Subject: Hand coffee mill for our kitchen range

Hello,

Our kitchenware shops want a traditional box coffee mill: an open bowl for the beans, a hand crank above it, and a drawer for the grounds. Buyers want it for daily use, and because it looks like an old kitchen mill. It should have plant ornament and show no fixings from above. We expect to sell 20,000 a year.

One fill should be at least 200 mL of beans, and the drawer must take 200 mL of grounds. The largest grains should go from about 1 mm for filter coffee to 1.5 mm or more for a press, set by hand without steps. Turning should take no more than 40 N at the handle. The user steadies the mill with the other hand. If a bean jams, 100 N on the handle, sideways or down, must break nothing.

It stands on a shelf place 180 mm square under a cupboard, so 280 mm high at most. The handle may reach past the shelf place, but must turn within a 260 mm circle. We'd like 2.2 kg or less, as most go out by post.

Kitchens swing between dry winter heating and steam, and the mill must neither split nor seize. It should last ten years at a fill a day. Whatever touches coffee must meet the food-contact rules in Europe and the United States.

Our aim is a factory cost of 45 dollars. The maker is a general hardware works with casting, machining, presswork, forging, woodworking and finishing. Moulded plastics, powder metal, glass, ceramics, springs, wire goods and standard fasteners can be had from its usual suppliers.

Regards,
Purchasing, kitchenware

# The design

## What the hand and the beans ask for

I take 3 N m as the highest steady grinding torque, an estimate to be tested. At a crank radius of 100 mm that is 3 / 0.1 = 30 N, under the 40 N allowed. At 75 mm it is already 40 N. The jam case is 100 N × 0.1 m = 10 N m.

The knob is 35 mm across, so the crank sweeps 2 × (100 + 17.6) = 235 mm, inside the 260 mm circle.

The fine end of the range decides the bearing. At a burr gap of 0.2 mm, the hand's side force must not push one burr into the other.

## Where the burrs, the bearing and the weight go

| Choice | Taken | Alternative, and why it loses |
|---|---|---|
| Grinding parts | Cone burrs, adjusted along the axis | Flat burrs need a separate feed to carry whole beans outward |
| Place of the burrs | Hung through the top board, 6 mm held in the hopper | Wholly inside the foot: 13 mm more iron ring, up to 0.3 kg if solid |
| Spindle bearing | One long bearing in an arch over the throat | A bridge below stands in the falling grounds and must be aligned through wood |
| Bowl | One grey iron casting with foot and bearing | A sheet bowl is lighter, but needs a separate bracket and burr seat, aligned to about 0.1 mm |
| Bowl metal | Grey iron | Aluminium saves about 0.6 kg, but the steel spindle then needs a bush |

The cost aim speaks for the choices in the last two rows. One iron casting is bowl, foot, burr seat and bearing at once, and the spindle runs straight in the iron. This misses the mass target by about 0.1 kg, so the choice of metal stays open until the buyer answers.

## Keeping two cones apart by a hair

Both burrs have a 25-degree cone. One turn of an M8 nut lifts the spindle 1.25 mm and closes the gap by 1.25 × sin 25° = 0.53 mm. The working travel is 3.1 mm, for a gap of 0 to 1.3 mm. The burrs' contact is the fine stop.

The bearing is 31 mm long, with a 12 mm bore and an 11.94 mm journal. At a 0.2 mm gap the outlet end of the runner moves sideways by about 0.03 + 0.06 × 28.5 / 29.6 = 0.09 mm. The cones have 0.2 / cos 25° = 0.22 mm of room. An easy running play of 0.25 mm would allow 0.37 mm, and they would touch.

A spring under the bearing pushes the runner down and so draws the nut into the crank's countersink. At 3.7 N/mm it gives about 32 N at contact (8.75 mm long) and 21 N at the coarsest setting (11.9 mm long). Friction has to hold the setting, which is still to be tested. A steel thrust washer sits at each end of the bearing.

The crank drives through a 9 mm square that slides in a 9.1 mm hole, with 10 mm engaged at the coarsest setting. In a jam its torsional stress is about 10,000 / (0.208 × 9³) = 66 MPa.

## Feeding whole beans without throwing them out

The bowl's floor falls 28 degrees to the throat. Five swept ribs on the runner take the beans into a mouth about 9 mm wide and press them against eight breaker notches in the shell. Fine teeth follow, 40 on the runner and 42 in the shell, so that they don't all cross at once. The throat's edge stands 4.5 mm above the ribs at the normal setting, to keep beans from being thrown back.

The bowl holds about 240 mL: some 264 mL of bare bowl, less the arch and bearing. The drawer holds 73 × 89 × 35 mm = 227 mL.

## An iron bowl on wood that moves

The box is 123 mm square, with finger-jointed walls 14 mm thick. Base and top are 158 mm square and 13 mm thick.

The top is nailed to the side walls and glued only over 20 mm midway between the nails, so that the rest can shrink and swell. The hopper's M5 screws come from below, out of sight, through 6.6 mm holes. These allow 1.6 mm of movement over the 77 mm between the screws, or 2%. The 58 mm outlet clears the shell by 1 mm all round, so the wood can't squeeze it.

At the same 2%, top and base each move 62 × 0.02 = 1.2 mm between the nails or screws that hold them to the walls. The top's thin nails can bend, but its glue can't, which is why it is kept short. In the base, close holes of 3.7 mm would leave the 3.5 mm screws only 0.2 mm of play, and it might split. The holes are therefore 5 mm, for 1.5 mm of play, and each screw head sits in a flat 10 mm cup that can slide in a 12 mm recess.

The drawer has 1 mm of clearance a side and 2 mm above.

## The jam load in the arm and the arch

Pushed down with 100 N, the crank arm is worst beside the hub, where it is 17 × 7.6 mm: 100 × 85 / 96 mm³ = 88 MPa. Common grey iron breaks at about 200 MPa.

The same push tilts the spindle with 100 N × 100 mm, and the arch's two legs share it. Each is about 8 × 10 mm at its thinnest: 5,000 / 133 mm³ = 38 MPa. A side push gives a little less, as it acts about 94 mm above the legs.

## Pieces, and what 20,000 a year does to their shape

| Piece | Material | Process | What it asks of the shape |
|---|---|---|---|
| Hopper | Grey iron | Sand cast; turned, milled, drilled | 3.7 mm wall, draft, shallow relief; pocket and bearing turned in one holding |
| Crank, loop nut | Grey iron | Sand cast, machined; crank broached | Draft, rounded edges, stock on fitted faces |
| Shell, runner | Sintered steel, hardened | Pressed with their teeth; fits and lands ground | Teeth and ribs that draw along the axis |
| Spindle | C10C steel | Cold headed; thread rolled, seat and journal ground | Sizes that fall from head to tip |
| Knob pin | C10C steel | Cold headed, peened on assembly | Plain shoulder and tenon |
| Spring | Stainless 304 | Coiled | 1.3 mm wire |
| Base, top | Cherry | Sawn, routed, drilled | Rounded edges |
| Walls, rail, drawer boards | Cherry | Sawn, fingers routed | Grain along the fingers, a glue gap |
| Drawer bottom | Plywood | Cut from 4 mm sheet | Plain rectangle |
| Crank knob, its plug | Cherry, stained | Turned from rod | 8.5 mm bore on an 8 mm pin, stepped out at the top for the pin's head and the plug |

Pressing the burr teeth serves the cost aim: 82 teeth a mill, only 0.35 mm deep at the outlet, are too fine for sand casting and would otherwise be cut one by one.

Bought: the porcelain drawer knob with its screw, thrust washers, M5 screws with large and spring washers, wood screws with cups, nails and wood filler.

## From glue to first grind

1. Glue the walls and rail, then nail on the top, with glue only over the middle 20 mm between the nails. Punch the nails under and fill over them.
2. Glue the drawer round its bottom and screw in its knob.
3. Press the spindle into the runner, and the shell into the hopper.
4. Pin the knob to the crank and peen the pin, then glue the plug in over its head.
5. Put spring and lower washer on the spindle. Feed it up through shell and bearing, then add the upper washer, crank and nut.
6. Screw the hopper to the top from below, then screw on the base, with a cup under each head and the screws no more than snug.
7. Slide in the drawer. Close the burrs until they touch, back off one turn and grind a sample.

## Against the brief

| Target | Verdict |
|---|---|
| Shelf place 180 mm square | Met: 158 × 161 mm with the drawer knob |
| Handle within 260 mm | Met: 235 mm |
| Height 280 mm | Met: 248 mm |
| Mass 2.2 kg | Missed: about 2.3 kg, estimated. Will the buyer take the extra 0.1 kg, or have an aluminium bowl with a bush, at about 1.7 kg, once its cost and the strength of its arch are worked out? |
| 200 mL of beans and of grounds | Met: about 240 and 227 mL |
| Plant ornament | Met: 26 leaves and a vine in 1 mm relief on the bowl |
| No fixings seen from above | Met: the screws are hidden. Four nail heads and the knob pin's head would show if left flush or proud, so the nails are punched 2 mm under and filled over, and the pin's head lies 5 mm down in the knob, below a glued cherry plug 4 mm thick. The knob's top is 18 mm across, which leaves 2 mm of wood round the 14 mm plug |
| 40 N at the handle | To be tested; 30 N at the assumed torque |
| Grains of 1 to 1.5 mm, stepless | To be tested; the gap runs from 0 to 1.3 mm, so grains of 1.5 mm must slip through the 0.35 mm tooth grooves. If too few do, the travel must grow to 1.5 / sin 25° = 3.5 mm |
| 100 N in a jam | To be tested; stresses above |
| Dry and steamy kitchens | To be tested; the base has 1.5 mm of play for the 1.2 mm that it moves between its screws, and the top's glue is kept to 20 mm. The drawer swells 43 × 0.02 = 0.9 mm into its 2 mm. Rust could seize the spindle in its 0.06 mm of play, so a food-safe oil or plating must be chosen |
| Ten years | To be tested; hardened burrs, with 1.25 mm of lift left for wear |
| Food contact | To be tested; drawer sides and back are left bare, and the oil, the other finishes and the plywood's glue need proof |
| 45 dollars | Not costed, and each piece must be priced before release; served by the one-piece hopper, pressed burrs and bought small parts |

The aluminium bowl isn't in the model, which has the iron one.

Weak spots:

- The small journal play needs grinding and a reamed bore.
- The nut has no positive lock. If it creeps, the spring must be stiffer.
- There is no coarse stop. If the nut comes off, runner and spindle drop into the box, so the drawer must be out first. The runner is wider than the 45 mm high drawer opening, and tilting it out is still to be tried; if it sticks, the rail must be shallower. To stop the nut, the spindle's tip needs a removable clip inside the loop, which isn't in the model yet.
- The burrs are bare steel: brush them, never wash them.
- Nothing is sealed, so fine dust is held only by the flat foot and the drawer's fit.

design.py (build123d, millimetres) builds the pieces and their assembly, and ends with product, the parts list, where each made piece names the folder of its shop programs. Its other words: bodies: what moves as one, the first standing still; joins: how the copies of a body hold; joints: a tree, each at 0 in the pose drawn; holds_by: the pair that keeps a setting, or hand, or load; stops: copies that meet at the end of a range; followers: pushed along until they touch; springs: their two ends; order: each copy with the way it comes from, and how far; show: about six seconds of the product at work; comes_out: pulls right out; yearly: how many are made in a year; spec: the ratings, loads, sizes and flows of such a product.

FILE: design.py
"""Box coffee mill: an open iron hopper with cone burrs on a finger-jointed box with a drawer."""
from math import cos, radians, sin, tan

from build123d import *


BOARD, BOARD_T = 158, 13
TOP_ROUND, UNDER_ROUND = 4, 3
BOX, WALL_T = 123, 14
FINGER, FINGERS, RAIL_FINGERS = 7.5, 11, 5
GLUE = 0.05  # off each flank of a finger
WALL_H, RAIL_H = FINGERS * FINGER, RAIL_FINGERS * FINGER
WALL_AT = (BOX - WALL_T) / 2
FIX_Y = 31  # nails and base screws, each side of the middle
FIXINGS = [(x, y) for x in (-WALL_AT, WALL_AT) for y in (-FIX_Y, FIX_Y)]
NAIL_D, NAIL_L, NAIL_HEAD, NAIL_HEAD_H, NAIL_PILOT = 1.8, 35, 2.6, 2, 1.4
NAIL_SINK = 2  # punched under, and filled over
SCREW_D, SCREW_L, SCREW_CLEAR, SCREW_SINK, SCREW_PILOT = 3.5, 30, 3.7, 7.2, 2.4
CUP_D, CUP_H, CUP_ROOM, SCREW_ROOM = 10, 2.2, 12, 5  # the cups slide in their recesses, so that the base can shrink and swell
SCREW_DEPTH, NAIL_DEPTH = 18, 16
OUTLET_D = 58

# Drawer
DRAWER_W, DRAWER_H, DRAWER_T = 93, 43, 10
DRAWER_L = BOX - WALL_T
DRAWER_STEPS = (0, 9, 16, 23, 30, DRAWER_H)  # where its fingers change
BOTTOM_T, GROOVE_Z, GROOVE_W, GROOVE_DEPTH, BOTTOM_PLAY = 4, 4, 4.2, 4, 0.5
GROOVE_L = DRAWER_W - 2 * (DRAWER_T - GROOVE_DEPTH) + GROOVE_W  # stopped in front and back
BOTTOM_W, BOTTOM_L = (size - 2 * (DRAWER_T - GROOVE_DEPTH + BOTTOM_PLAY) for size in (DRAWER_W, DRAWER_L))
PULL_D, PULL_FOOT_D, PULL_NECK_D, PULL_L, PULL_Z = 25.4, 19.5, 17, 20.5, 19.5
STUD_D, STUD_L, STUD_PILOT = 4, 9.5, 2.8

# Hopper, from the underside of its foot
RIM_R, RIM_H, RIM_ROUND, HOPPER_H = 62.5, 4.5, 1.8, 46.5
FOOT_R, FOOT_H, FOOT_DRAFT = 42.6, 8.5, 3
BOWL_R, BOWL_Z = 61, 53  # a sphere, and the height of its centre
BOWL_WALL = 3.7  # grey iron needs 3.5 or more
FLOOR_Z, FLOOR_ROUND = 25, 20  # the floor falls 28 degrees to the throat
BULGE_R, BULGE_H, BULGE_AT = 18, 13, 27.3
FLUTES, FLUTE_R, FLUTE_DEPTH = 72, 1.5, 0.7
RELIEF = 1
LEAVES, LEAF_W, LEAF_TIP, LEAF_NOTCH = 26, 13.4, 29.5, 2.5
REED_STEP, REED_W, REED_H = 2.2, 1.6, 0.5  # three fine ribs between two leaves
VINES, VINE_R, VINE_WAVE, VINE_W = 8, 51.2, 1.9, 1  # one sprig repeated all round
SPRIG_OFF, SPRIG_W, SPRIG_TURN, PAIR_L, BLADE_L = 1.4, 1.1, 78, 3.4, 5  # a pair of leaves in each trough, a long one under each crest
BERRY_R, BERRY_OFF = 0.9, 3
CURL_AT, CURL_R, CURL_L, CURL_W, ROSE_L, ROSE_W = 33, 54.2, 6, 3, 2.4, 1  # a tendril curled round a flower, on two sides
RECESS_R, RECESS_W, RECESS_H, RECESS_ARC, RECESS_ROUND = 35.3, 6.8, 11, 140, 2
POCKET_R, POCKET_H = 28, 6  # takes the shell
THROAT_R, THROAT_Z = 21, 9.5  # its edge stands 4.5 above the runner's ribs, so that they can't throw beans out
BOSS_R, BOSS_TOP, BOSS_EDGE = 12.2, 47, 0.8
BOSS_Z, NOSE_R = 16, 10  # the bearing's lower end
LEG_W, LEG_R, LEG_TOP, VAULT_Z, VAULT_ROUND = 10, 55, 31, 19, 7
BORE_D, BORE_EDGE = 12, 0.3
BOLT_D, BOLT_L, BOLT_THREAD, BOLT_HOLE, BOLT_AT = 5, 25, 12.5, 15.2, 38.5  # M5, run-out to DIN 76-1
BOLT_CLEAR = 6.6  # leaves the top room to shrink and swell
BOLT_HEAD, BOLT_HEAD_H, BOLT_CORE = 9.5, 3.7, 4.2
WASHER_D, WASHER_BORE, WASHER_T = 15, 5.3, 1
LOCK_D, LOCK_BORE, LOCK_T, LOCK_SPLIT = 9.2, 5.1, 1.2, 0.3  # pressed flat
BOLTS = [(0, -BOLT_AT), (0, BOLT_AT)]

# Burrs, from their outlet; the runner turns clockwise
RUNNER_R, RUNNER_H, SKIRT_H, BURR_ANGLE = 24, 18, 2.5, 25  # the shell has the same angle
SHELL_H, SHELL_FIT, SHELL_EDGE, MOUTH_R, MOUTH_DRAFT = 19, 0.05, 0.7, 18.4, 2  # the fit is tight on the diameter
RUNNER_TEETH, SHELL_TEETH, TOOTH_TWIST, TOOTH_FLANK = 40, 42, 10, 28
BAND_H, GROUND_H = 5, 9  # the parallel finishing band; the ground lands end above it, and the gap opens
TOOTH_ROOTS, TOOTH_CRESTS = (0.35, 0.8, 1.8), (-0.25, -0.25, 0.7)  # back from the cone as pressed: at outlet, band and top
RIBS, RIB_ROOT, RIB_SWEEP, RIB_FALL, RIB_BACK = 5, 9.5, 35, 45, -80  # a mouth of 9 to 11.5 takes a whole bean
BREAKERS, BREAKER_LEAN, BREAKER_SLANT, ROOT_ROUND = 8, 6, 5, 1
BREAKER_VEE = [(0.7, 0), (-7, -1), (-7, 11)]  # in plan, from the throat: root, steep flank, back

# Spindle, from the runner's outlet edge
HEAD, HEAD_H, HEAD_ROUND, SOCKET = 16, 3.5, 2, 16.1  # a square, which carries the runner and keys it against a jam
SEAT_D, SEAT_TOP, JOURNAL_D = 12.02, 14, 11.94  # both ground; the seat centres and grips the runner
SHOULDER_R, LEAD_IN = JOURNAL_D / 2 - 0.2, 0.4  # the journal's upper end
SQUARE, SQUARE_ROUND, SQUARE_HOLE = 9, 1.5, 9.1
TIP_ABOVE = 24  # from the nut's lower face
THREAD_D, PITCH = 8, 1.25  # M8
BLANK_D = THREAD_D - 0.65 * PITCH  # what the thread is rolled from
SET_BACK, TRAVEL = PITCH, 2.5 * PITCH  # set one turn off contact, a gap of 0.5; the travel from contact to a coarse gap of 1.3
SPARE = PITCH  # lift that is left for wear when the burrs touch
SEAT_Z, SLOPE = HEAD_H - SKIRT_H, tan(radians(BURR_ANGLE))
SHELL_R = RUNNER_R + SET_BACK * SLOPE

# A thrust washer at each end of the bearing; the spring under it holds the burrs apart, and the nut and crank down
SHIM_BORE, SHIM_D, SHIM_T = 12.06, 18, 1  # DIN 988
SPRING_D, SPRING_WIRE, SPRING_COILS, SPRING_FREE = 15.2, 1.3, 2.5, 17.5

# Crank, from the underside of its hub
CRANK_R, CRANK_POSE = 100, 115.5
HUB_H, HUB_WAIST, HUB_R, HUB_LOW_R, HUB_TOP_R, HUB_EDGE = 16, 7.5, 13.3, 12.2, 11.7, 0.8
SINK_D, SINK_H, PILOT_D = 18, 2, 9
ARM_T, ARM_BEND, ARM_CROWN, ARM_STEP = 7.6, 95, 85, 9
ARM_WIDTHS, ARM_END_W = (20, 18, 17, 16.5, 16.5, 17, 17), 22.5  # from the crown down to the hub, and at the pad
PAD_R, PAD_Z, PAD_H, PAD_ROUND = 12, 38, 8, 2
SCALES, SCALE_FROM, SCALE_STEP, SCALE_R, SCALE_TILT, SCALE_H = 10, 43, 4.2, 6, 25, 0.9

# Loop nut, from its lower face
NUT_POSE, NUT_T, NUT_DRAFT, NUT_EDGE, NUT_SUNK = 59, 13, 3, 1.4, 1.5
NUT_STOCK = 1.8  # cast under the face, and milled off
NUT_OUT = [(8.4, -NUT_STOCK, 0), (9.2, 13, 20), (15, 25.5, 25), (17.8, 42.5, 5.5), (0, 37, 14)]  # corners: x, z, radius
NUT_EYE = [(6, 17.5, 5), (11.3, 26.5, 20), (13.1, 37, 1.8), (0, 33, 18)]
NUT_GROOVE_R, NUT_GROOVE_DEPTH = 1.8, 1.1
NUT_RELIEF_D, NUT_RELIEF_H = 8.2, 1.5  # clears the end of the spindle's thread
NUT_FACE_R = SINK_D / 2 - NUT_SUNK

# Crank knob and its pin, from the top of the pad
KNOB_H, KNOB_FOOT_R, KNOB_TOP_R = 45, 10, 9
KNOB_BORE, KNOB_PLAY, PIN_D = 8.5, 0.8, 8
KNOB_ARCS = [((11, 4), (9.2, 8)), ((8.4, 12), (10.4, 17)), ((12.6, 20.5), (15, 24)), ((17, 36), (KNOB_TOP_R, KNOB_H))]  # through, to
PIN_HEAD_D, PIN_HEAD_H = 11, 2
PIN_SEAT, PIN_WELL_D, PLUG_D, PLUG_H = KNOB_H - 8, 12, 14, 4  # the pin's head has its own well, below a glued plug
TENON_D, TENON_HOLE, PEEN_D, PEEN_H = 5.9, 6, 9, 1.5

# Heights in the product
TOP_Z = BOARD_T + WALL_H
HOPPER_Z = TOP_Z + BOARD_T
BURR_Z = HOPPER_Z + POCKET_H - SHELL_H
CRANK_Z = HOPPER_Z + BOSS_TOP + SHIM_T
NUT_Z = CRANK_Z + HUB_H - NUT_SUNK
KNOB_Z = CRANK_Z + PAD_Z + PAD_H
SPRING_Z, SPRING_TOP = BURR_Z + RUNNER_H, HOPPER_Z + BOSS_Z - SHIM_T
SPRING_L = SPRING_TOP - SPRING_Z
JOURNAL_TOP, SQUARE_TOP = (z - SET_BACK - SPARE - BURR_Z for z in (CRANK_Z, NUT_Z))
TIP = NUT_Z + TIP_ABOVE - BURR_Z
THREAD_FROM = SQUARE_TOP + PITCH

# Slots between the fingers: (from, to) up the board
EVEN = [(k * FINGER, (k + 1) * FINGER) for k in range(0, FINGERS, 2)]
ODD = [(k * FINGER, (k + 1) * FINGER) for k in range(1, FINGERS, 2)]
SIDE_SLOTS = (EVEN[-(RAIL_FINGERS + 1) // 2:], EVEN)
RAIL_SLOTS = ODD[:RAIL_FINGERS // 2]
DRAWER_BANDS = list(zip(DRAWER_STEPS, DRAWER_STEPS[1:]))
END_SLOTS, DRAWER_SIDE_SLOTS = DRAWER_BANDS[1::2], DRAWER_BANDS[::2]

UP = (Align.CENTER, Align.CENTER, Align.MIN)
DOWN = (Align.CENTER, Align.CENTER, Align.MAX)


def polar(r, angle):
    return r * cos(radians(angle)), r * sin(radians(angle))


def turned(*points):
    """A solid of revolution about Z through (radius, height) points."""
    with BuildPart(mode=Mode.PRIVATE) as body:
        with BuildSketch(Plane.XZ):
            Polygon(*points, align=None)
        revolve()
    return body.part


def fingered(length, height, thick, left, right):
    """A board on edge with its grain along X, and finger slots as deep as it is thick."""
    with BuildPart() as board:
        Box(length, thick, height, align=UP)
        for way, slots in ((-1, left), (1, right)):
            for low, high in slots:
                with Locations((way * (length - thick) / 2, 0, (low + high) / 2)):
                    Box(thick, thick, high - low + 2 * GLUE, mode=Mode.SUBTRACT)
    return board.part


def moulded_board():
    with BuildPart() as board:
        Box(BOARD, BOARD, BOARD_T, align=UP)
        fillet(board.edges().group_by(Axis.Z)[-1], TOP_ROUND)
        fillet(board.edges().group_by(Axis.Z)[0], UNDER_ROUND)
    return board.part


def make_base():
    with BuildPart() as base:
        add(moulded_board())
        with Locations(*FIXINGS):
            Hole(SCREW_ROOM / 2)
            Hole(CUP_ROOM / 2, CUP_H)
    return base.part


def make_top():
    with BuildPart() as top:
        add(moulded_board())
        Hole(OUTLET_D / 2)
        with Locations(*BOLTS):
            Hole(BOLT_CLEAR / 2)
        with Locations(*FIXINGS):
            Hole(NAIL_PILOT / 2)
        with Locations(*[(x, y, BOARD_T) for x, y in FIXINGS]):
            Hole(NAIL_HEAD / 2, NAIL_SINK)
    return top.part


def make_side():
    with BuildPart() as side:
        add(fingered(BOX, WALL_H, WALL_T, *SIDE_SLOTS))
        for z, pilot, depth in ((0, SCREW_PILOT, SCREW_DEPTH), (WALL_H, NAIL_PILOT, NAIL_DEPTH)):
            with Locations((-FIX_Y, 0, z), (FIX_Y, 0, z)):
                Hole(pilot / 2, depth)
    return side.part


def make_back():
    return fingered(BOX, WALL_H, WALL_T, ODD, ODD)


def make_rail():
    return fingered(BOX, RAIL_H, WALL_T, RAIL_SLOTS, RAIL_SLOTS)


def drawer_board(length, slots, groove):
    """A drawer board with the groove for the bottom in its -Y face."""
    with BuildPart() as board:
        add(fingered(length, DRAWER_H, DRAWER_T, slots, slots))
        with BuildSketch(Plane.XZ.offset(DRAWER_T / 2)), Locations((0, GROOVE_Z + GROOVE_W / 2)):
            SlotOverall(groove, GROOVE_W)
        extrude(amount=-GROOVE_DEPTH, mode=Mode.SUBTRACT)
    return board.part


def make_drawer_back():
    return drawer_board(DRAWER_W, END_SLOTS, GROOVE_L)


def make_drawer_front():
    with BuildPart() as front:
        add(make_drawer_back())
        with Locations(Plane.XZ), Locations((0, PULL_Z)):
            Hole(STUD_PILOT / 2)
    return front.part


def make_drawer_side():
    return drawer_board(DRAWER_L, DRAWER_SIDE_SLOTS, DRAWER_L)


def make_drawer_bottom():
    with BuildPart() as bottom:
        Box(BOTTOM_W, BOTTOM_L, BOTTOM_T, align=UP)
    return bottom.part


def make_drawer_knob():
    """Porcelain, with a wood screw cemented into its foot."""
    foot, neck, head = PULL_FOOT_D / 2, PULL_NECK_D / 2, PULL_D / 2
    with BuildPart() as knob:
        with BuildSketch(Plane.XZ):
            with BuildLine():
                Polyline((0, PULL_L), (0, -STUD_L), (STUD_D / 2, STUD_D / 2 - STUD_L), (STUD_D / 2, 0), (foot, 0), (foot, 4))
                ThreePointArc((foot, 4), (neck, 8), (head - 1.5, PULL_L - 7))
                ThreePointArc((head - 1.5, PULL_L - 7), (head, PULL_L - 4), (head - 3, PULL_L - 0.7))
                RadiusArc((head - 3, PULL_L - 0.7), (0, PULL_L), -70)
            make_face()
        revolve()
    return knob.part


def on_bowl(z, out=0):
    """The point at height z on the bowl's sphere, or on one that is larger by out."""
    return ((BOWL_R + out) ** 2 - (BOWL_Z - z) ** 2) ** 0.5, z


def bowl_skin(height=RELIEF):
    """The layer on the outside of the bowl from which the relief is cut."""
    with BuildPart(mode=Mode.PRIVATE) as skin, Locations((0, 0, BOWL_Z)):
        Sphere(BOWL_R + height, rotation=(0, 0, 180))
        Sphere(BOWL_R - RELIEF, rotation=(0, 0, 180), mode=Mode.SUBTRACT)
    return skin.part


def leaf():
    """A three-pronged leaf that hangs from the rim; its notches run out downward, so that it draws from the sand."""
    r, top = on_bowl(HOPPER_H - RIM_H)
    with BuildPart(mode=Mode.PRIVATE) as ornament:
        with BuildSketch(Plane.YZ):
            Polygon((0, LEAF_TIP), (LEAF_W / 4, top - 7.5), (LEAF_W / 2, top - 3.5), (LEAF_W / 2, top), (0, top), align=None)
            mirror(about=Plane.YZ)
        extrude(amount=RIM_R)
        add(bowl_skin(), mode=Mode.INTERSECT)
        with BuildSketch(Plane.XY.offset(top)), Locations((r, -LEAF_NOTCH), (r, LEAF_NOTCH)):
            Polygon((-0.6, 0), (1.2, -1.9), (1.2, 1.9), align=None)
        extrude(amount=LEAF_TIP - top, taper=-0.8, mode=Mode.SUBTRACT)
    return ornament.part


def reeds():
    """The fine ribs that hang between two leaves."""
    with BuildPart(mode=Mode.PRIVATE) as ornament:
        with BuildSketch(Plane.YZ), Locations((0, LEAF_TIP)), GridLocations(REED_STEP, 0, 3, 1):
            Trapezoid(REED_W, HOPPER_H - RIM_H - LEAF_TIP, 88, rotation=180, align=(Align.CENTER, Align.MAX))
        extrude(amount=RIM_R)
        add(bowl_skin(REED_H), mode=Mode.INTERSECT)
    return ornament.part


def vine():
    """The wavy stem with its leaves and berries, drawn in plan so that it has no undercut."""
    step = 90 / VINES
    with BuildPart(mode=Mode.PRIVATE) as ornament:
        with BuildSketch():
            for r, mode in ((VINE_R + VINE_W / 2, Mode.ADD), (VINE_R - VINE_W / 2, Mode.SUBTRACT)):
                with BuildLine():
                    for k in range(2 * VINES):
                        ThreePointArc(polar(r, (2 * k - 1) * step), polar(r - (-1) ** k * VINE_WAVE, 2 * k * step), polar(r, (2 * k + 1) * step))
                make_face(mode=mode)
            with PolarLocations(VINE_R + SPRIG_OFF, VINES), Locations(*[Location((0, way * (PAIR_L + 0.5)), -way * SPRIG_TURN) for way in (-1, 1)]):
                Ellipse(PAIR_L, SPRIG_W)
            with PolarLocations(VINE_R - SPRIG_OFF, VINES, 2 * step):
                Ellipse(BLADE_L, SPRIG_W, rotation=SPRIG_TURN)
            for way in (-1, 1):
                with PolarLocations(VINE_R + way * BERRY_OFF, VINES, way * step):
                    Circle(BERRY_R)
            with PolarLocations(CURL_R, 2, CURL_AT):
                Ellipse(CURL_W, CURL_L)
                Ellipse(CURL_W - VINE_W, CURL_L - VINE_W, mode=Mode.SUBTRACT)
                Ellipse(ROSE_W, ROSE_L)
        extrude(amount=HOPPER_H)
        add(bowl_skin(), mode=Mode.INTERSECT)
    return ornament.part


def vault():
    """The throat, and the room under the arch."""
    lean = tan(radians(FOOT_DRAFT))
    with BuildPart(mode=Mode.PRIVATE) as room:
        Cone(THROAT_R + THROAT_Z * lean, THROAT_R - (VAULT_Z - THROAT_Z) * lean, VAULT_Z, align=UP)
        fillet(room.edges().group_by(Axis.Z)[-1], VAULT_ROUND)
    return room.part


def hopper_casting(stock=0):
    """Bowl, foot and arch; stock lies on the faces that are machined."""
    lean, under_rim = tan(radians(FOOT_DRAFT)), HOPPER_H - RIM_H
    low, high, floor, lip = on_bowl(FOOT_H + 2), on_bowl(under_rim), on_bowl(FLOOR_Z, -BOWL_WALL), on_bowl(HOPPER_H, -BOWL_WALL)
    with BuildPart() as hopper:
        with BuildSketch(Plane.XZ) as section:
            with BuildLine():
                Polyline(floor, (THROAT_R - 2, THROAT_Z - 1), (0, THROAT_Z - 1), (0, -stock),
                         (FOOT_R - stock * lean, -stock), (FOOT_R + FOOT_H * lean, FOOT_H), (low[0] - 0.1, FOOT_H + 0.3), low)
                RadiusArc(high, low, BOWL_R)
                Polyline(high, (RIM_R - 0.3, under_rim), (RIM_R, HOPPER_H), lip)
                RadiusArc(lip, floor, BOWL_R - BOWL_WALL)
            make_face()
            fillet(section.vertices().group_by(Axis.Y)[-1], RIM_ROUND)
            fillet(section.vertices().sort_by_distance(floor)[0], FLOOR_ROUND)
        revolve()
        # Flutes round the foot, and the two bulges for the screws
        with PolarLocations(FOOT_R + FLUTE_R - FLUTE_DEPTH, FLUTES, 180 / FLUTES), Locations((0, 0, FOOT_H - 1)):
            Cone(FLUTE_R + 0.2, FLUTE_R - 0.3, FOOT_H + 1, align=DOWN, mode=Mode.SUBTRACT)
        with BuildPart():
            with Locations((0, -BULGE_AT, -stock), (0, BULGE_AT, -stock)):
                Cone(BULGE_R - stock * lean, BULGE_R + BULGE_H * lean, BULGE_H + stock, align=UP)
            Cylinder(RECESS_R, 3 * BULGE_H, mode=Mode.SUBTRACT)
        # Arch: two legs over the throat, and the bearing
        with BuildPart():
            with BuildSketch(Plane.XY.offset(POCKET_H)):
                Rectangle(2 * RECESS_R + RECESS_W, LEG_W)
            extrude(amount=LEG_TOP - POCKET_H, taper=FOOT_DRAFT)
            with Locations((0, 0, LEG_TOP - LEG_R)):
                Cylinder(LEG_R, 2 * LEG_W, rotation=(90, 0, 0), mode=Mode.INTERSECT)
        add(vault(), mode=Mode.SUBTRACT)
        add(turned((0, BOSS_Z - stock), (NOSE_R - stock / 2, BOSS_Z - stock), (BOSS_R + 0.5, VAULT_Z), (BOSS_R, BOSS_TOP - BOSS_EDGE),
                   (BOSS_R - BOSS_EDGE - stock, BOSS_TOP + stock), (0, BOSS_TOP + stock)))
        add(turned((0, -stock), (POCKET_R - stock, -stock), (POCKET_R - 1.2 * stock, POCKET_H - stock), (0, POCKET_H - stock)), mode=Mode.SUBTRACT)
        # Two recesses under the foot even out the wall
        with BuildPart(mode=Mode.PRIVATE) as recess:
            with BuildSketch(Plane.XY.offset(-2)):
                SlotArc(Edge.make_circle(RECESS_R, start_angle=-RECESS_ARC / 2, end_angle=RECESS_ARC / 2), RECESS_W)
            extrude(amount=RECESS_H + 2, taper=FOOT_DRAFT)
            fillet(recess.edges().group_by(Axis.Z)[-1], RECESS_ROUND)
        with PolarLocations(0, 2):
            add(recess.part, mode=Mode.SUBTRACT)
        # Relief
        add([vine(), *(PolarLocations(0, LEAVES, 90) * leaf())])
        add(PolarLocations(0, LEAVES, 90 + 180 / LEAVES) * reeds())
    return hopper.part

def make_hopper():
    with BuildPart() as hopper:
        add(hopper_casting())
        with Locations(Location((0, 0, BOSS_Z), (180, 0, 0))):
            CounterSinkHole(BORE_D / 2, BORE_D / 2 + BORE_EDGE, counter_sink_angle=90)
        with Locations(*BOLTS):
            Cylinder(BOLT_D / 2, BOLT_THREAD, align=UP, mode=Mode.SUBTRACT)
            Cylinder(BOLT_CORE / 2, BOLT_HOLE, align=UP, mode=Mode.SUBTRACT)
    return hopper.part


def crest_cone(r):
    """The cone that a burr is ground to, with radius r at the outlet."""
    return turned((0, -SKIRT_H), (r + SKIRT_H * SLOPE, -SKIRT_H), (r - SHELL_H * SLOPE, SHELL_H), (0, SHELL_H))


def toothed_cone(r, height, teeth, way):
    """A cone of saw teeth that fade toward the outlet. way: 1 for the shell's hollow, -1 for the runner; their steep flanks meet and shear downward."""
    with BuildPart(mode=Mode.PRIVATE) as cone:
        for z, high, low in zip((0, BAND_H, height), TOOTH_CRESTS, TOOTH_ROOTS):
            crest = Vector(polar(r - z * SLOPE + way * high, way * TOOTH_TWIST * z / height))
            root = crest + Vector(1, tan(radians(TOOTH_FLANK))) * way * (low - high)
            with BuildSketch(Plane.XY.offset(z)):
                Polygon(*[corner.rotate(Axis.Z, k * 360 / teeth) for k in range(teeth) for corner in (crest, root)[::way]], align=None)
        loft(ruled=True)
    return cone.part

def shell_hollow():
    """The inside of the shell as pressed: fine teeth, the mouth, and breaker teeth whose flanks face downward."""
    run = Vector(tan(radians(BREAKER_LEAN)), -tan(radians(BREAKER_SLANT)), -1)
    with BuildPart(mode=Mode.PRIVATE) as notch:
        with BuildSketch(Plane((THROAT_R, 0, SHELL_H))) as vee:
            Polygon(*BREAKER_VEE, align=None)
            fillet(vee.vertices().sort_by(Axis.X)[-1], ROOT_ROUND)
        extrude(amount=SHELL_H * run.length, dir=run.normalized())
    with BuildPart(mode=Mode.PRIVATE) as hollow:
        add(toothed_cone(SHELL_R, SHELL_H, SHELL_TEETH, 1))
        Cone(MOUTH_R + SHELL_H * tan(radians(MOUTH_DRAFT)), MOUTH_R, SHELL_H, align=UP)
        with PolarLocations(0, BREAKERS, 180 / BREAKERS):
            add(notch.part)
    return hollow.part


def make_shell():
    with BuildPart() as shell:
        Cylinder(POCKET_R + SHELL_FIT / 2, SHELL_H, align=UP)
        chamfer(shell.edges().group_by(Axis.Z)[-1], SHELL_EDGE)
        add(shell_hollow(), mode=Mode.SUBTRACT)
        add(crest_cone(SHELL_R), mode=Mode.SUBTRACT)
    return shell.part


def runner_body():
    """The outside of the runner as pressed. Each rib drives with an upright flank that is swept back, over a steep floor."""
    run = Vector(*polar(cos(radians(RIB_FALL)), RIB_SWEEP), -sin(radians(RIB_FALL)))
    with BuildPart(mode=Mode.PRIVATE) as pocket:
        with BuildSketch(Plane((RIB_ROOT, 0, RUNNER_H))) as vee:
            Polygon((0, 0), polar(RUNNER_R, RIB_BACK), polar(RUNNER_R, RIB_SWEEP), align=None)
            fillet(vee.vertices().sort_by(Axis.X)[0], ROOT_ROUND)
        extrude(amount=RUNNER_R, dir=run)
    with BuildPart(mode=Mode.PRIVATE) as body:
        add(toothed_cone(RUNNER_R, RUNNER_H, RUNNER_TEETH, -1))
        extrude(body.faces().sort_by(Axis.Z)[0], SKIRT_H)
        with PolarLocations(0, RIBS):
            add(pocket.part, mode=Mode.SUBTRACT)
    return body.part


def square_head(size):
    with BuildPart(mode=Mode.PRIVATE) as head:
        with BuildSketch(Plane.XY.offset(SEAT_Z)):
            RectangleRounded(size, size, HEAD_ROUND)
        extrude(amount=-HEAD_H)
    return head.part


def make_runner():
    with BuildPart() as runner:
        add(runner_body())
        add(crest_cone(RUNNER_R), mode=Mode.INTERSECT)
        add(square_head(SOCKET), mode=Mode.SUBTRACT)
        Hole(BORE_D / 2)
    return runner.part


def make_spindle():
    with BuildPart() as spindle:
        add(turned((0, SEAT_Z), (SEAT_D / 2, SEAT_Z), (SEAT_D / 2, SEAT_TOP), (JOURNAL_D / 2, SEAT_TOP + LEAD_IN), (JOURNAL_D / 2, JOURNAL_TOP - LEAD_IN),
                   (SHOULDER_R, JOURNAL_TOP), (BLANK_D / 2, JOURNAL_TOP), (BLANK_D / 2, THREAD_FROM), (THREAD_D / 2, THREAD_FROM),
                   (THREAD_D / 2, TIP - 1), (THREAD_D / 2 - 1, TIP), (0, TIP)))
        with BuildSketch(Plane.XY.offset(JOURNAL_TOP)):
            RectangleRounded(SQUARE, SQUARE, SQUARE_ROUND)
        extrude(amount=SQUARE_TOP - JOURNAL_TOP)
        add(square_head(HEAD))
    return spindle.part


def make_thrust_washer():
    with BuildPart() as washer:
        Cylinder(SHIM_D / 2, SHIM_T, align=UP)
        Hole(SHIM_BORE / 2)
    return washer.part


def make_spring():
    with BuildPart() as spring:
        Cylinder(SPRING_D / 2, SPRING_L, align=UP)
        Hole(SPRING_D / 2 - SPRING_WIRE)
    return spring.part


def on_arm(angle):
    """The place on the arm's centre line, so many degrees down from its crown."""
    return Pos(ARM_CROWN, 0, PAD_Z + PAD_H / 2 - ARM_BEND) * Rot(0, -angle, 0) * Pos(0, 0, ARM_BEND)


def crank_casting():
    """Hub, rising arm with its row of scales, and the pad for the knob."""
    with BuildPart() as crank:
        with BuildSketch(Plane.YZ.offset(CRANK_R)), Locations((0, PAD_Z + PAD_H / 2)):
            Ellipse(ARM_END_W / 2, ARM_T / 2)
        for k, width in enumerate(ARM_WIDTHS):
            with BuildSketch(Plane(on_arm(k * ARM_STEP) * Plane.YZ.location)):
                Ellipse(width / 2, ARM_T / 2)
        loft()
        for k in range(SCALES):
            with Locations(on_arm(SCALE_FROM - k * SCALE_STEP) * Pos(0, 0, ARM_T / 2 + SCALE_H) * Rot(0, -SCALE_TILT, 0) * Pos(-SCALE_R, 0, 0)):
                Cone(SCALE_R + 0.3, SCALE_R, 1.8, align=DOWN)
        add(turned((0, 0), (HUB_LOW_R - HUB_EDGE, 0), (HUB_LOW_R, HUB_EDGE), (HUB_R, HUB_WAIST), (HUB_TOP_R + 0.4, HUB_WAIST + 3),
                   (HUB_TOP_R, HUB_H - HUB_EDGE), (HUB_TOP_R - HUB_EDGE, HUB_H), (0, HUB_H)))
        with BuildPart() as pad:
            with Locations((CRANK_R, 0, PAD_Z)):
                Cone(PAD_R + 0.3, PAD_R - 0.7, PAD_H, align=UP)
            fillet(pad.edges().group_by(Axis.Z)[0], PAD_ROUND)
    return crank.part


def make_crank():
    with BuildPart() as crank:
        add(crank_casting())
        with Locations((0, 0, HUB_H)):
            Cone(SINK_D / 2 - SINK_H, SINK_D / 2, SINK_H, align=DOWN, mode=Mode.SUBTRACT)
        Box(SQUARE_HOLE, SQUARE_HOLE, 2 * HUB_H, mode=Mode.SUBTRACT)
        with Locations((CRANK_R, 0, PAD_Z)):
            Hole(TENON_HOLE / 2)
    return crank.part


def loop_outline(corners):
    """A symmetric face in the XZ plane from the corners of its right half."""
    corners = corners + [(-x, z, r) for x, z, r in corners[-2::-1]]
    with BuildSketch(Plane.XZ, mode=Mode.PRIVATE) as outline:
        Polygon(*[c[:2] for c in corners], align=None)
        for x, z, r in corners:
            if r:
                fillet(outline.vertices().sort_by_distance((x, z, 0))[0], r)
    return outline.sketch


def nut_casting():
    with BuildPart() as nut:
        extrude(loop_outline(NUT_OUT), NUT_T / 2, dir=(0, -1, 0), taper=NUT_DRAFT)
        extrude(loop_outline(NUT_EYE), NUT_T / 2, dir=(0, -1, 0), taper=-NUT_DRAFT, mode=Mode.SUBTRACT)
        fillet(nut.faces().sort_by(Axis.Y)[0].edges(), NUT_EDGE)
        with Locations((0, NUT_GROOVE_DEPTH - NUT_T / 2 - NUT_GROOVE_R, 0)):
            Cylinder(NUT_GROOVE_R, NUT_EYE[1][1], align=UP, mode=Mode.SUBTRACT)
        mirror(about=Plane.XZ)
    return nut.part


def make_loop_nut():
    with BuildPart() as nut:
        add(nut_casting())
        add(turned((0, -2 * NUT_STOCK), (2 * NUT_FACE_R, -2 * NUT_STOCK), (2 * NUT_FACE_R, NUT_FACE_R), (NUT_FACE_R, 0), (0, 0)), mode=Mode.SUBTRACT)
        Cylinder(THREAD_D / 2, NUT_EYE[1][1], align=UP, mode=Mode.SUBTRACT)
        Cylinder(NUT_RELIEF_D / 2, NUT_RELIEF_H, align=UP, mode=Mode.SUBTRACT)
    return nut.part


def make_crank_knob():
    with BuildPart() as knob:
        with BuildSketch(Plane.XZ):
            with BuildLine():
                Polyline((KNOB_TOP_R, KNOB_H), (PLUG_D / 2, KNOB_H), (PLUG_D / 2, KNOB_H - PLUG_H), (PIN_WELL_D / 2, KNOB_H - PLUG_H),
                         (PIN_WELL_D / 2, PIN_SEAT), (KNOB_BORE / 2, PIN_SEAT), (KNOB_BORE / 2, 0), start := (KNOB_FOOT_R, 0))
                for through, to in KNOB_ARCS:
                    ThreePointArc(start, through, start := to)
            make_face()
        revolve()
    return knob.part


def make_knob_plug():
    with BuildPart() as plug:
        Cylinder(PLUG_D / 2 - GLUE, PLUG_H, align=UP)
    return plug.part


def make_knob_pin(peened=True):
    """A shouldered pin; before it is peened, the tail is a plain tenon of the same volume."""
    neck, tenon = PIN_SEAT + KNOB_PLAY, TENON_D / 2
    end = -PAD_H - PEEN_H * (1 if peened else (PEEN_D / TENON_D) ** 2)
    tail = [(PEEN_D / 2, end), (PEEN_D / 2, -PAD_H), (tenon, -PAD_H)] if peened else [(tenon, end)]
    with BuildPart() as pin:
        with BuildSketch(Plane.XZ):
            with BuildLine():
                Polyline((0, neck + PIN_HEAD_H), (0, end), *tail, (tenon, 0), (PIN_D / 2, 0), (PIN_D / 2, neck), (PIN_HEAD_D / 2, neck), (PIN_HEAD_D / 2, neck + 0.5))
                TangentArc((0, neck + PIN_HEAD_H), (PIN_HEAD_D / 2, neck + 0.5), tangent=(1, 0))
            make_face()
        revolve()
    return pin.part


def make_hopper_screw():
    return turned((0, -BOLT_L), (BOLT_D / 2, -BOLT_L), (BOLT_D / 2, 0), (BOLT_HEAD / 2, 0), (BOLT_HEAD / 2, 0.4 * BOLT_HEAD_H),
                  (0.3 * BOLT_HEAD, BOLT_HEAD_H), (0, BOLT_HEAD_H))


def make_washer():
    with BuildPart() as washer:
        Cylinder(WASHER_D / 2, WASHER_T, align=UP)
        Hole(WASHER_BORE / 2)
    return washer.part


def make_lock_washer():
    with BuildPart() as washer:
        Cylinder(LOCK_D / 2, LOCK_T, align=UP)
        Hole(LOCK_BORE / 2)
        with Locations((LOCK_D / 2, 0)):
            Box(LOCK_D, LOCK_SPLIT, LOCK_T, align=UP, mode=Mode.SUBTRACT)
    return washer.part


def make_base_screw():
    return turned((0, -SCREW_L), (SCREW_D / 2, 1.2 * SCREW_D - SCREW_L), (SCREW_D / 2, -SCREW_D / 2), (SCREW_D, 0), (0, 0))


def make_screw_cup():
    return turned((SCREW_CLEAR / 2, -CUP_H), (CUP_D / 2, -CUP_H), (CUP_D / 2, 0), (SCREW_SINK / 2, 0), (SCREW_CLEAR / 2, (SCREW_CLEAR - SCREW_SINK) / 2))


def make_nail():
    return turned((0, -NAIL_L), (NAIL_D / 2, 1.6 * NAIL_D - NAIL_L), (NAIL_D / 2, -NAIL_HEAD_H), (NAIL_HEAD / 2, -NAIL_HEAD_H / 2), (NAIL_HEAD / 2, 0), (0, 0))


def make_filling():
    with BuildPart() as filling:
        Cylinder(NAIL_HEAD / 2, NAIL_SINK, align=UP)
    return filling.part


KNOB_XY = polar(CRANK_R, CRANK_POSE)
DRAWER_Y = (DRAWER_L - BOX) / 2
DRAWER_X, DRAWER_END = (DRAWER_W - DRAWER_T) / 2, (DRAWER_L - DRAWER_T) / 2
PULL_AT = (0, -BOX / 2, BOARD_T + PULL_Z)

if __name__ == "__main__":
    side, drawer_side, bolt, screw, nail = make_side(), make_drawer_side(), make_hopper_screw(), make_base_screw(), make_nail()
    washer, lock_washer, thrust_washer = make_washer(), make_lock_washer(), make_thrust_washer()
    cup, filling = make_screw_cup(), make_filling()
    assembly = Compound(children=[
        Location((0, 0, 0)) * make_base(),  # Base-1
        *[Location((x, 0, BOARD_T), 90) * side for x in (-WALL_AT, WALL_AT)],  # Side
        Location((0, WALL_AT, BOARD_T)) * make_back(),  # Back-1
        Location((0, -WALL_AT, TOP_Z - RAIL_H)) * make_rail(),  # Rail-1
        Location((0, 0, TOP_Z)) * make_top(),  # Top-1
        *[Location((x, y, 0), (180, 0, 0)) * screw for x, y in FIXINGS],  # Base screw
        *[Location((x, y, 0), (180, 0, 0)) * cup for x, y in FIXINGS],  # Screw cup
        *[Location((x, y, HOPPER_Z - NAIL_SINK)) * nail for x, y in FIXINGS],  # Nail
        *[Location((x, y, HOPPER_Z - NAIL_SINK)) * filling for x, y in FIXINGS],  # Filling
        Location((0, DRAWER_Y - DRAWER_END, BOARD_T), 180) * make_drawer_front(),  # Drawer front-1
        Location((0, DRAWER_Y + DRAWER_END, BOARD_T)) * make_drawer_back(),  # Drawer back-1
        *[Location((way * DRAWER_X, DRAWER_Y, BOARD_T), -way * 90) * drawer_side for way in (-1, 1)],  # Drawer side
        Location((0, DRAWER_Y, BOARD_T + GROOVE_Z)) * make_drawer_bottom(),  # Drawer bottom-1
        Location(PULL_AT, (90, 0, 0)) * make_drawer_knob(),  # Drawer knob-1
        Location((0, 0, HOPPER_Z)) * make_hopper(),  # Hopper-1
        *[Location((x, y, TOP_Z - WASHER_T)) * washer for x, y in BOLTS],  # Washer
        *[Location((x, y, TOP_Z - WASHER_T - LOCK_T)) * lock_washer for x, y in BOLTS],  # Lock washer
        *[Location((x, y, TOP_Z - WASHER_T - LOCK_T), (180, 0, 0)) * bolt for x, y in BOLTS],  # Hopper screw
        Location((0, 0, BURR_Z)) * make_shell(),  # Shell-1
        Location((0, 0, BURR_Z), CRANK_POSE) * make_runner(),  # Runner-1
        Location((0, 0, BURR_Z), CRANK_POSE) * make_spindle(),  # Spindle-1
        Location((0, 0, SPRING_Z)) * make_spring(),  # Spring-1
        *[Location((0, 0, z)) * thrust_washer for z in (SPRING_TOP, CRANK_Z - SHIM_T)],  # Thrust washer
        Location((0, 0, CRANK_Z), CRANK_POSE) * make_crank(),  # Crank-1
        Location((0, 0, NUT_Z), NUT_POSE) * make_loop_nut(),  # Loop nut-1
        Location((*KNOB_XY, KNOB_Z)) * make_crank_knob(),  # Crank knob-1
        Location((*KNOB_XY, KNOB_Z)) * make_knob_pin(),  # Knob pin-1
        Location((*KNOB_XY, KNOB_Z + KNOB_H - PLUG_H)) * make_knob_plug(),  # Knob plug-1
    ])


def made(folder, material, finish, **more):
    return {"folder": folder, "material": material, "finish": finish, **more}


def put(copies, way, travel):
    return {"put": copies, "from": way, "travel": travel}


def thread(male, low, high):
    return [{"male": male, "d": THREAD_D, "pitch": PITCH, "from": [0, 0, low], "to": [0, 0, high]}]


WOOD, BLACKENED = "cherry", "blackened steel"  # on the castings, the finish is blackened and oiled iron
ABOVE, BELOW, FRONT, BEHIND, LEFT, RIGHT = [0, 0, 1], [0, 0, -1], [0, -1, 0], [0, 1, 0], [-1, 0, 0], [1, 0, 0]
FINEST, OFF = -360 * SET_BACK / PITCH, 360 * (TIP_ABOVE + 1) / PITCH  # the nut runs from burr contact until it comes off, which frees the runner
product = {
    "name": "Box coffee mill",
    "yearly": 20000,
    "pieces": {
        "Base": made("base", WOOD, WOOD),
        "Top": made("top", WOOD, WOOD),
        "Side": made("side", WOOD, WOOD),
        "Back": made("back", WOOD, WOOD),
        "Rail": made("rail", WOOD, WOOD),
        "Drawer front": made("drawer_front", WOOD, WOOD),
        "Drawer back": made("drawer_back", WOOD, WOOD),
        "Drawer side": made("drawer_side", WOOD, WOOD),
        "Drawer bottom": made("drawer_bottom", "plywood", "plywood"),
        "Hopper": made("hopper", "cast iron", BLACKENED),
        "Shell": made("shell", "sintered steel", "steel"),
        "Runner": made("runner", "sintered steel", "steel"),
        "Spindle": made("spindle", "cold-heading steel C10C", BLACKENED, threads=thread(True, THREAD_FROM, TIP)),
        "Spring": made("spring", "stainless steel 304", "stainless steel"),
        "Crank": made("crank", "cast iron", BLACKENED),
        "Loop nut": made("loop_nut", "cast iron", BLACKENED, threads=thread(False, NUT_RELIEF_H, NUT_EYE[0][1])),
        "Crank knob": made("crank_knob", WOOD, "mahogany"),  # the finish is a dark red stain on cherry
        "Knob pin": made("knob_pin", "cold-heading steel C10C", BLACKENED, set=True),
        "Knob plug": made("knob_plug", WOOD, "mahogany"),
        "Drawer knob": {"bought": "porcelain drawer knob 1 in (25.4) with wood screw 4 x 9.5", "material": "porcelain", "finish": "white porcelain", "grams": 16,
                        "threads": [{"male": True, "d": STUD_D, "pitch": -1.8, "from": [0, 0, 0], "to": [0, 0, -STUD_L]}]},
        "Thrust washer": {"bought": "shim ring 12 x 18 x 1, steel, DIN 988", "material": "steel strip, cold rolled", "finish": "steel", "grams": 1.1},
        "Hopper screw": {"bought": f"ISO7045 M{BOLT_D}x{BOLT_L}"},
        "Washer": {"bought": "large or penny washer ISO7093 M5, 15 x 1, zinc steel", "material": "zinc steel", "finish": "zinc steel", "grams": 1.2},
        "Lock washer": {"bought": "spring lock washer M5, DIN 127 B, 5.1 x 9.2 x 1.2", "material": "zinc steel", "finish": "zinc steel", "grams": 0.4},
        "Base screw": {"bought": f"WOOD {SCREW_D}x{SCREW_L}"},
        "Screw cup": {"bought": "turned screw cup for 3.5 countersunk wood screw, 10 x 2.2, zinc steel", "material": "zinc steel", "finish": "zinc steel", "grams": 1},
        "Nail": {"bought": "nail 1.8 x 35, lost head 2.6, steel", "material": "mild steel wire", "finish": "bright steel", "grams": 0.7},
        "Filling": {"bought": "wood filler, cherry colour", "material": "wood filler", "finish": WOOD, "grams": 0.02},
    },
    "bodies": {
        "frame": ["Base-1"],
        "crank": ["Crank-1", "Knob pin-1"],
        "spindle": ["Spindle-1", "Runner-1"],
        "nut": ["Loop nut-1"],
        "knob": ["Crank knob-1", "Knob plug-1"],
        "drawer": ["Drawer front-1", "Drawer back-1", "Drawer side-1", "Drawer side-2", "Drawer bottom-1", "Drawer knob-1"],
    },
    "joins": [
        *[[f"Side-{k}", wall, "glue"] for k in (1, 2) for wall in ("Back-1", "Rail-1")],
        *[["Top-1", f"Side-{k}", "glue"] for k in (1, 2)],  # only over 20 mm midway between the nails, so that the top can shrink and swell
        *[[f"Filling-{k}", "Top-1", "glue"] for k in range(1, 5)],
        *[[f"Drawer side-{k}", end, "glue"] for k in (1, 2) for end in ("Drawer front-1", "Drawer back-1", "Drawer bottom-1")],
        ["Shell-1", "Hopper-1", "press"],
        ["Spindle-1", "Runner-1", "press"],
        ["Knob pin-1", "Crank-1", "stake"],
        ["Knob plug-1", "Crank knob-1", "glue"],
    ],
    "joints": [
        {"name": "crank", "type": "hinge", "on": "frame", "moves": "crank", "at": [0, 0, CRANK_Z], "axis": ABOVE},
        {"name": "knob", "type": "hinge", "on": "crank", "moves": "knob", "at": [*KNOB_XY, KNOB_Z], "axis": ABOVE},
        {"name": "lift", "type": "slide", "on": "crank", "moves": "spindle", "at": [0, 0, CRANK_Z], "axis": ABOVE, "range": [-TIP_ABOVE - 1, SET_BACK], "comes_out": True},
        {"name": "adjust", "type": "screw", "on": "spindle", "moves": "nut", "at": [0, 0, NUT_Z], "axis": ABOVE, "pitch": PITCH, "range": [FINEST, OFF],
         "holds_by": ["Loop nut-1", "Crank-1"], "comes_out": True},
        {"name": "drawer", "type": "slide", "on": "frame", "moves": "drawer", "at": list(PULL_AT), "axis": FRONT, "range": [0, DRAWER_L], "comes_out": True},
    ],
    "followers": [{"joint": "lift", "between": ["Loop nut-1", "Crank-1"], "toward": -1}],
    "stops": [{"joint": "lift", "at": SET_BACK, "between": ["Runner-1", "Shell-1"]}, {"joint": "drawer", "at": 0, "between": ["Drawer back-1", "Back-1"]}],

    "springs": [{"copy": "Spring-1", "from": ["spindle", [0, 0, SPRING_Z]], "to": ["frame", [0, 0, SPRING_TOP]]}],
    "order": [
        {"put": ["Back-1"]}, put(["Side-1"], LEFT, 20), put(["Side-2"], RIGHT, 20), put(["Rail-1"], FRONT, 20),
        put(["Top-1"], ABOVE, 20),
        put([f"Nail-{k}" for k in range(1, 5)], ABOVE, 40),
        put([f"Filling-{k}" for k in range(1, 5)], ABOVE, 10),
        {"group": "handle", "steps": [{"put": ["Crank-1"]}, put(["Crank knob-1"], ABOVE, 20), put(["Knob pin-1"], ABOVE, 65), put(["Knob plug-1"], ABOVE, 20)]},
        {"group": "burr", "steps": [{"put": ["Runner-1"]}, put(["Spindle-1"], BELOW, 110), put(["Spring-1"], ABOVE, 90), put(["Thrust washer-1"], ABOVE, 80)]},
        {"group": "mill", "steps": [{"put": ["Hopper-1"]}, put(["Shell-1"], BELOW, 15), put(["@burr"], BELOW, 110), put(["Thrust washer-2"], ABOVE, 50),
                                    put(["@handle"], ABOVE, 50), put(["Loop nut-1"], ABOVE, 30)]},
        put(["@mill"], ABOVE, 20),
        *[put([f"{name}-1", f"{name}-2"], BELOW, 115) for name in ("Washer", "Lock washer", "Hopper screw")],
        put(["Base-1"], BELOW, 20),
        put([f"Screw cup-{k}" for k in range(1, 5)], BELOW, 10),
        put([f"Base screw-{k}" for k in range(1, 5)], BELOW, 35),
        {"group": "drawer", "steps": [{"put": ["Drawer front-1"]}, put(["Drawer side-1"], LEFT, 15), put(["Drawer side-2"], RIGHT, 15), put(["Drawer bottom-1"], BEHIND, 105),
                                      put(["Drawer back-1"], BEHIND, 15), put(["Drawer knob-1"], FRONT, 15)]},
        put(["@drawer"], FRONT, 130),
    ],
    "show": [{"move": {"adjust": -180}, "seconds": 1}, {"move": {"crank": -1080}, "seconds": 3.5, "steady": True}, {"move": {"drawer": 70}, "seconds": 1}, {"move": {"drawer": 0}, "seconds": 1}],
    "spec": {"size": [BOARD, None, 247.5],
             "loads": [{"joint": "crank", "newton_metres": 3}, *[{"on": "Crank knob-1", "newtons": 100, "way": way} for way in (BELOW, [*polar(1, CRANK_POSE - 90), 0])]],
             "work": [{"drive": "adjust", "by": "finger", "out": "lift", "travel": TRAVEL, "newtons": 30}]},  # only the travel used in grinding
}
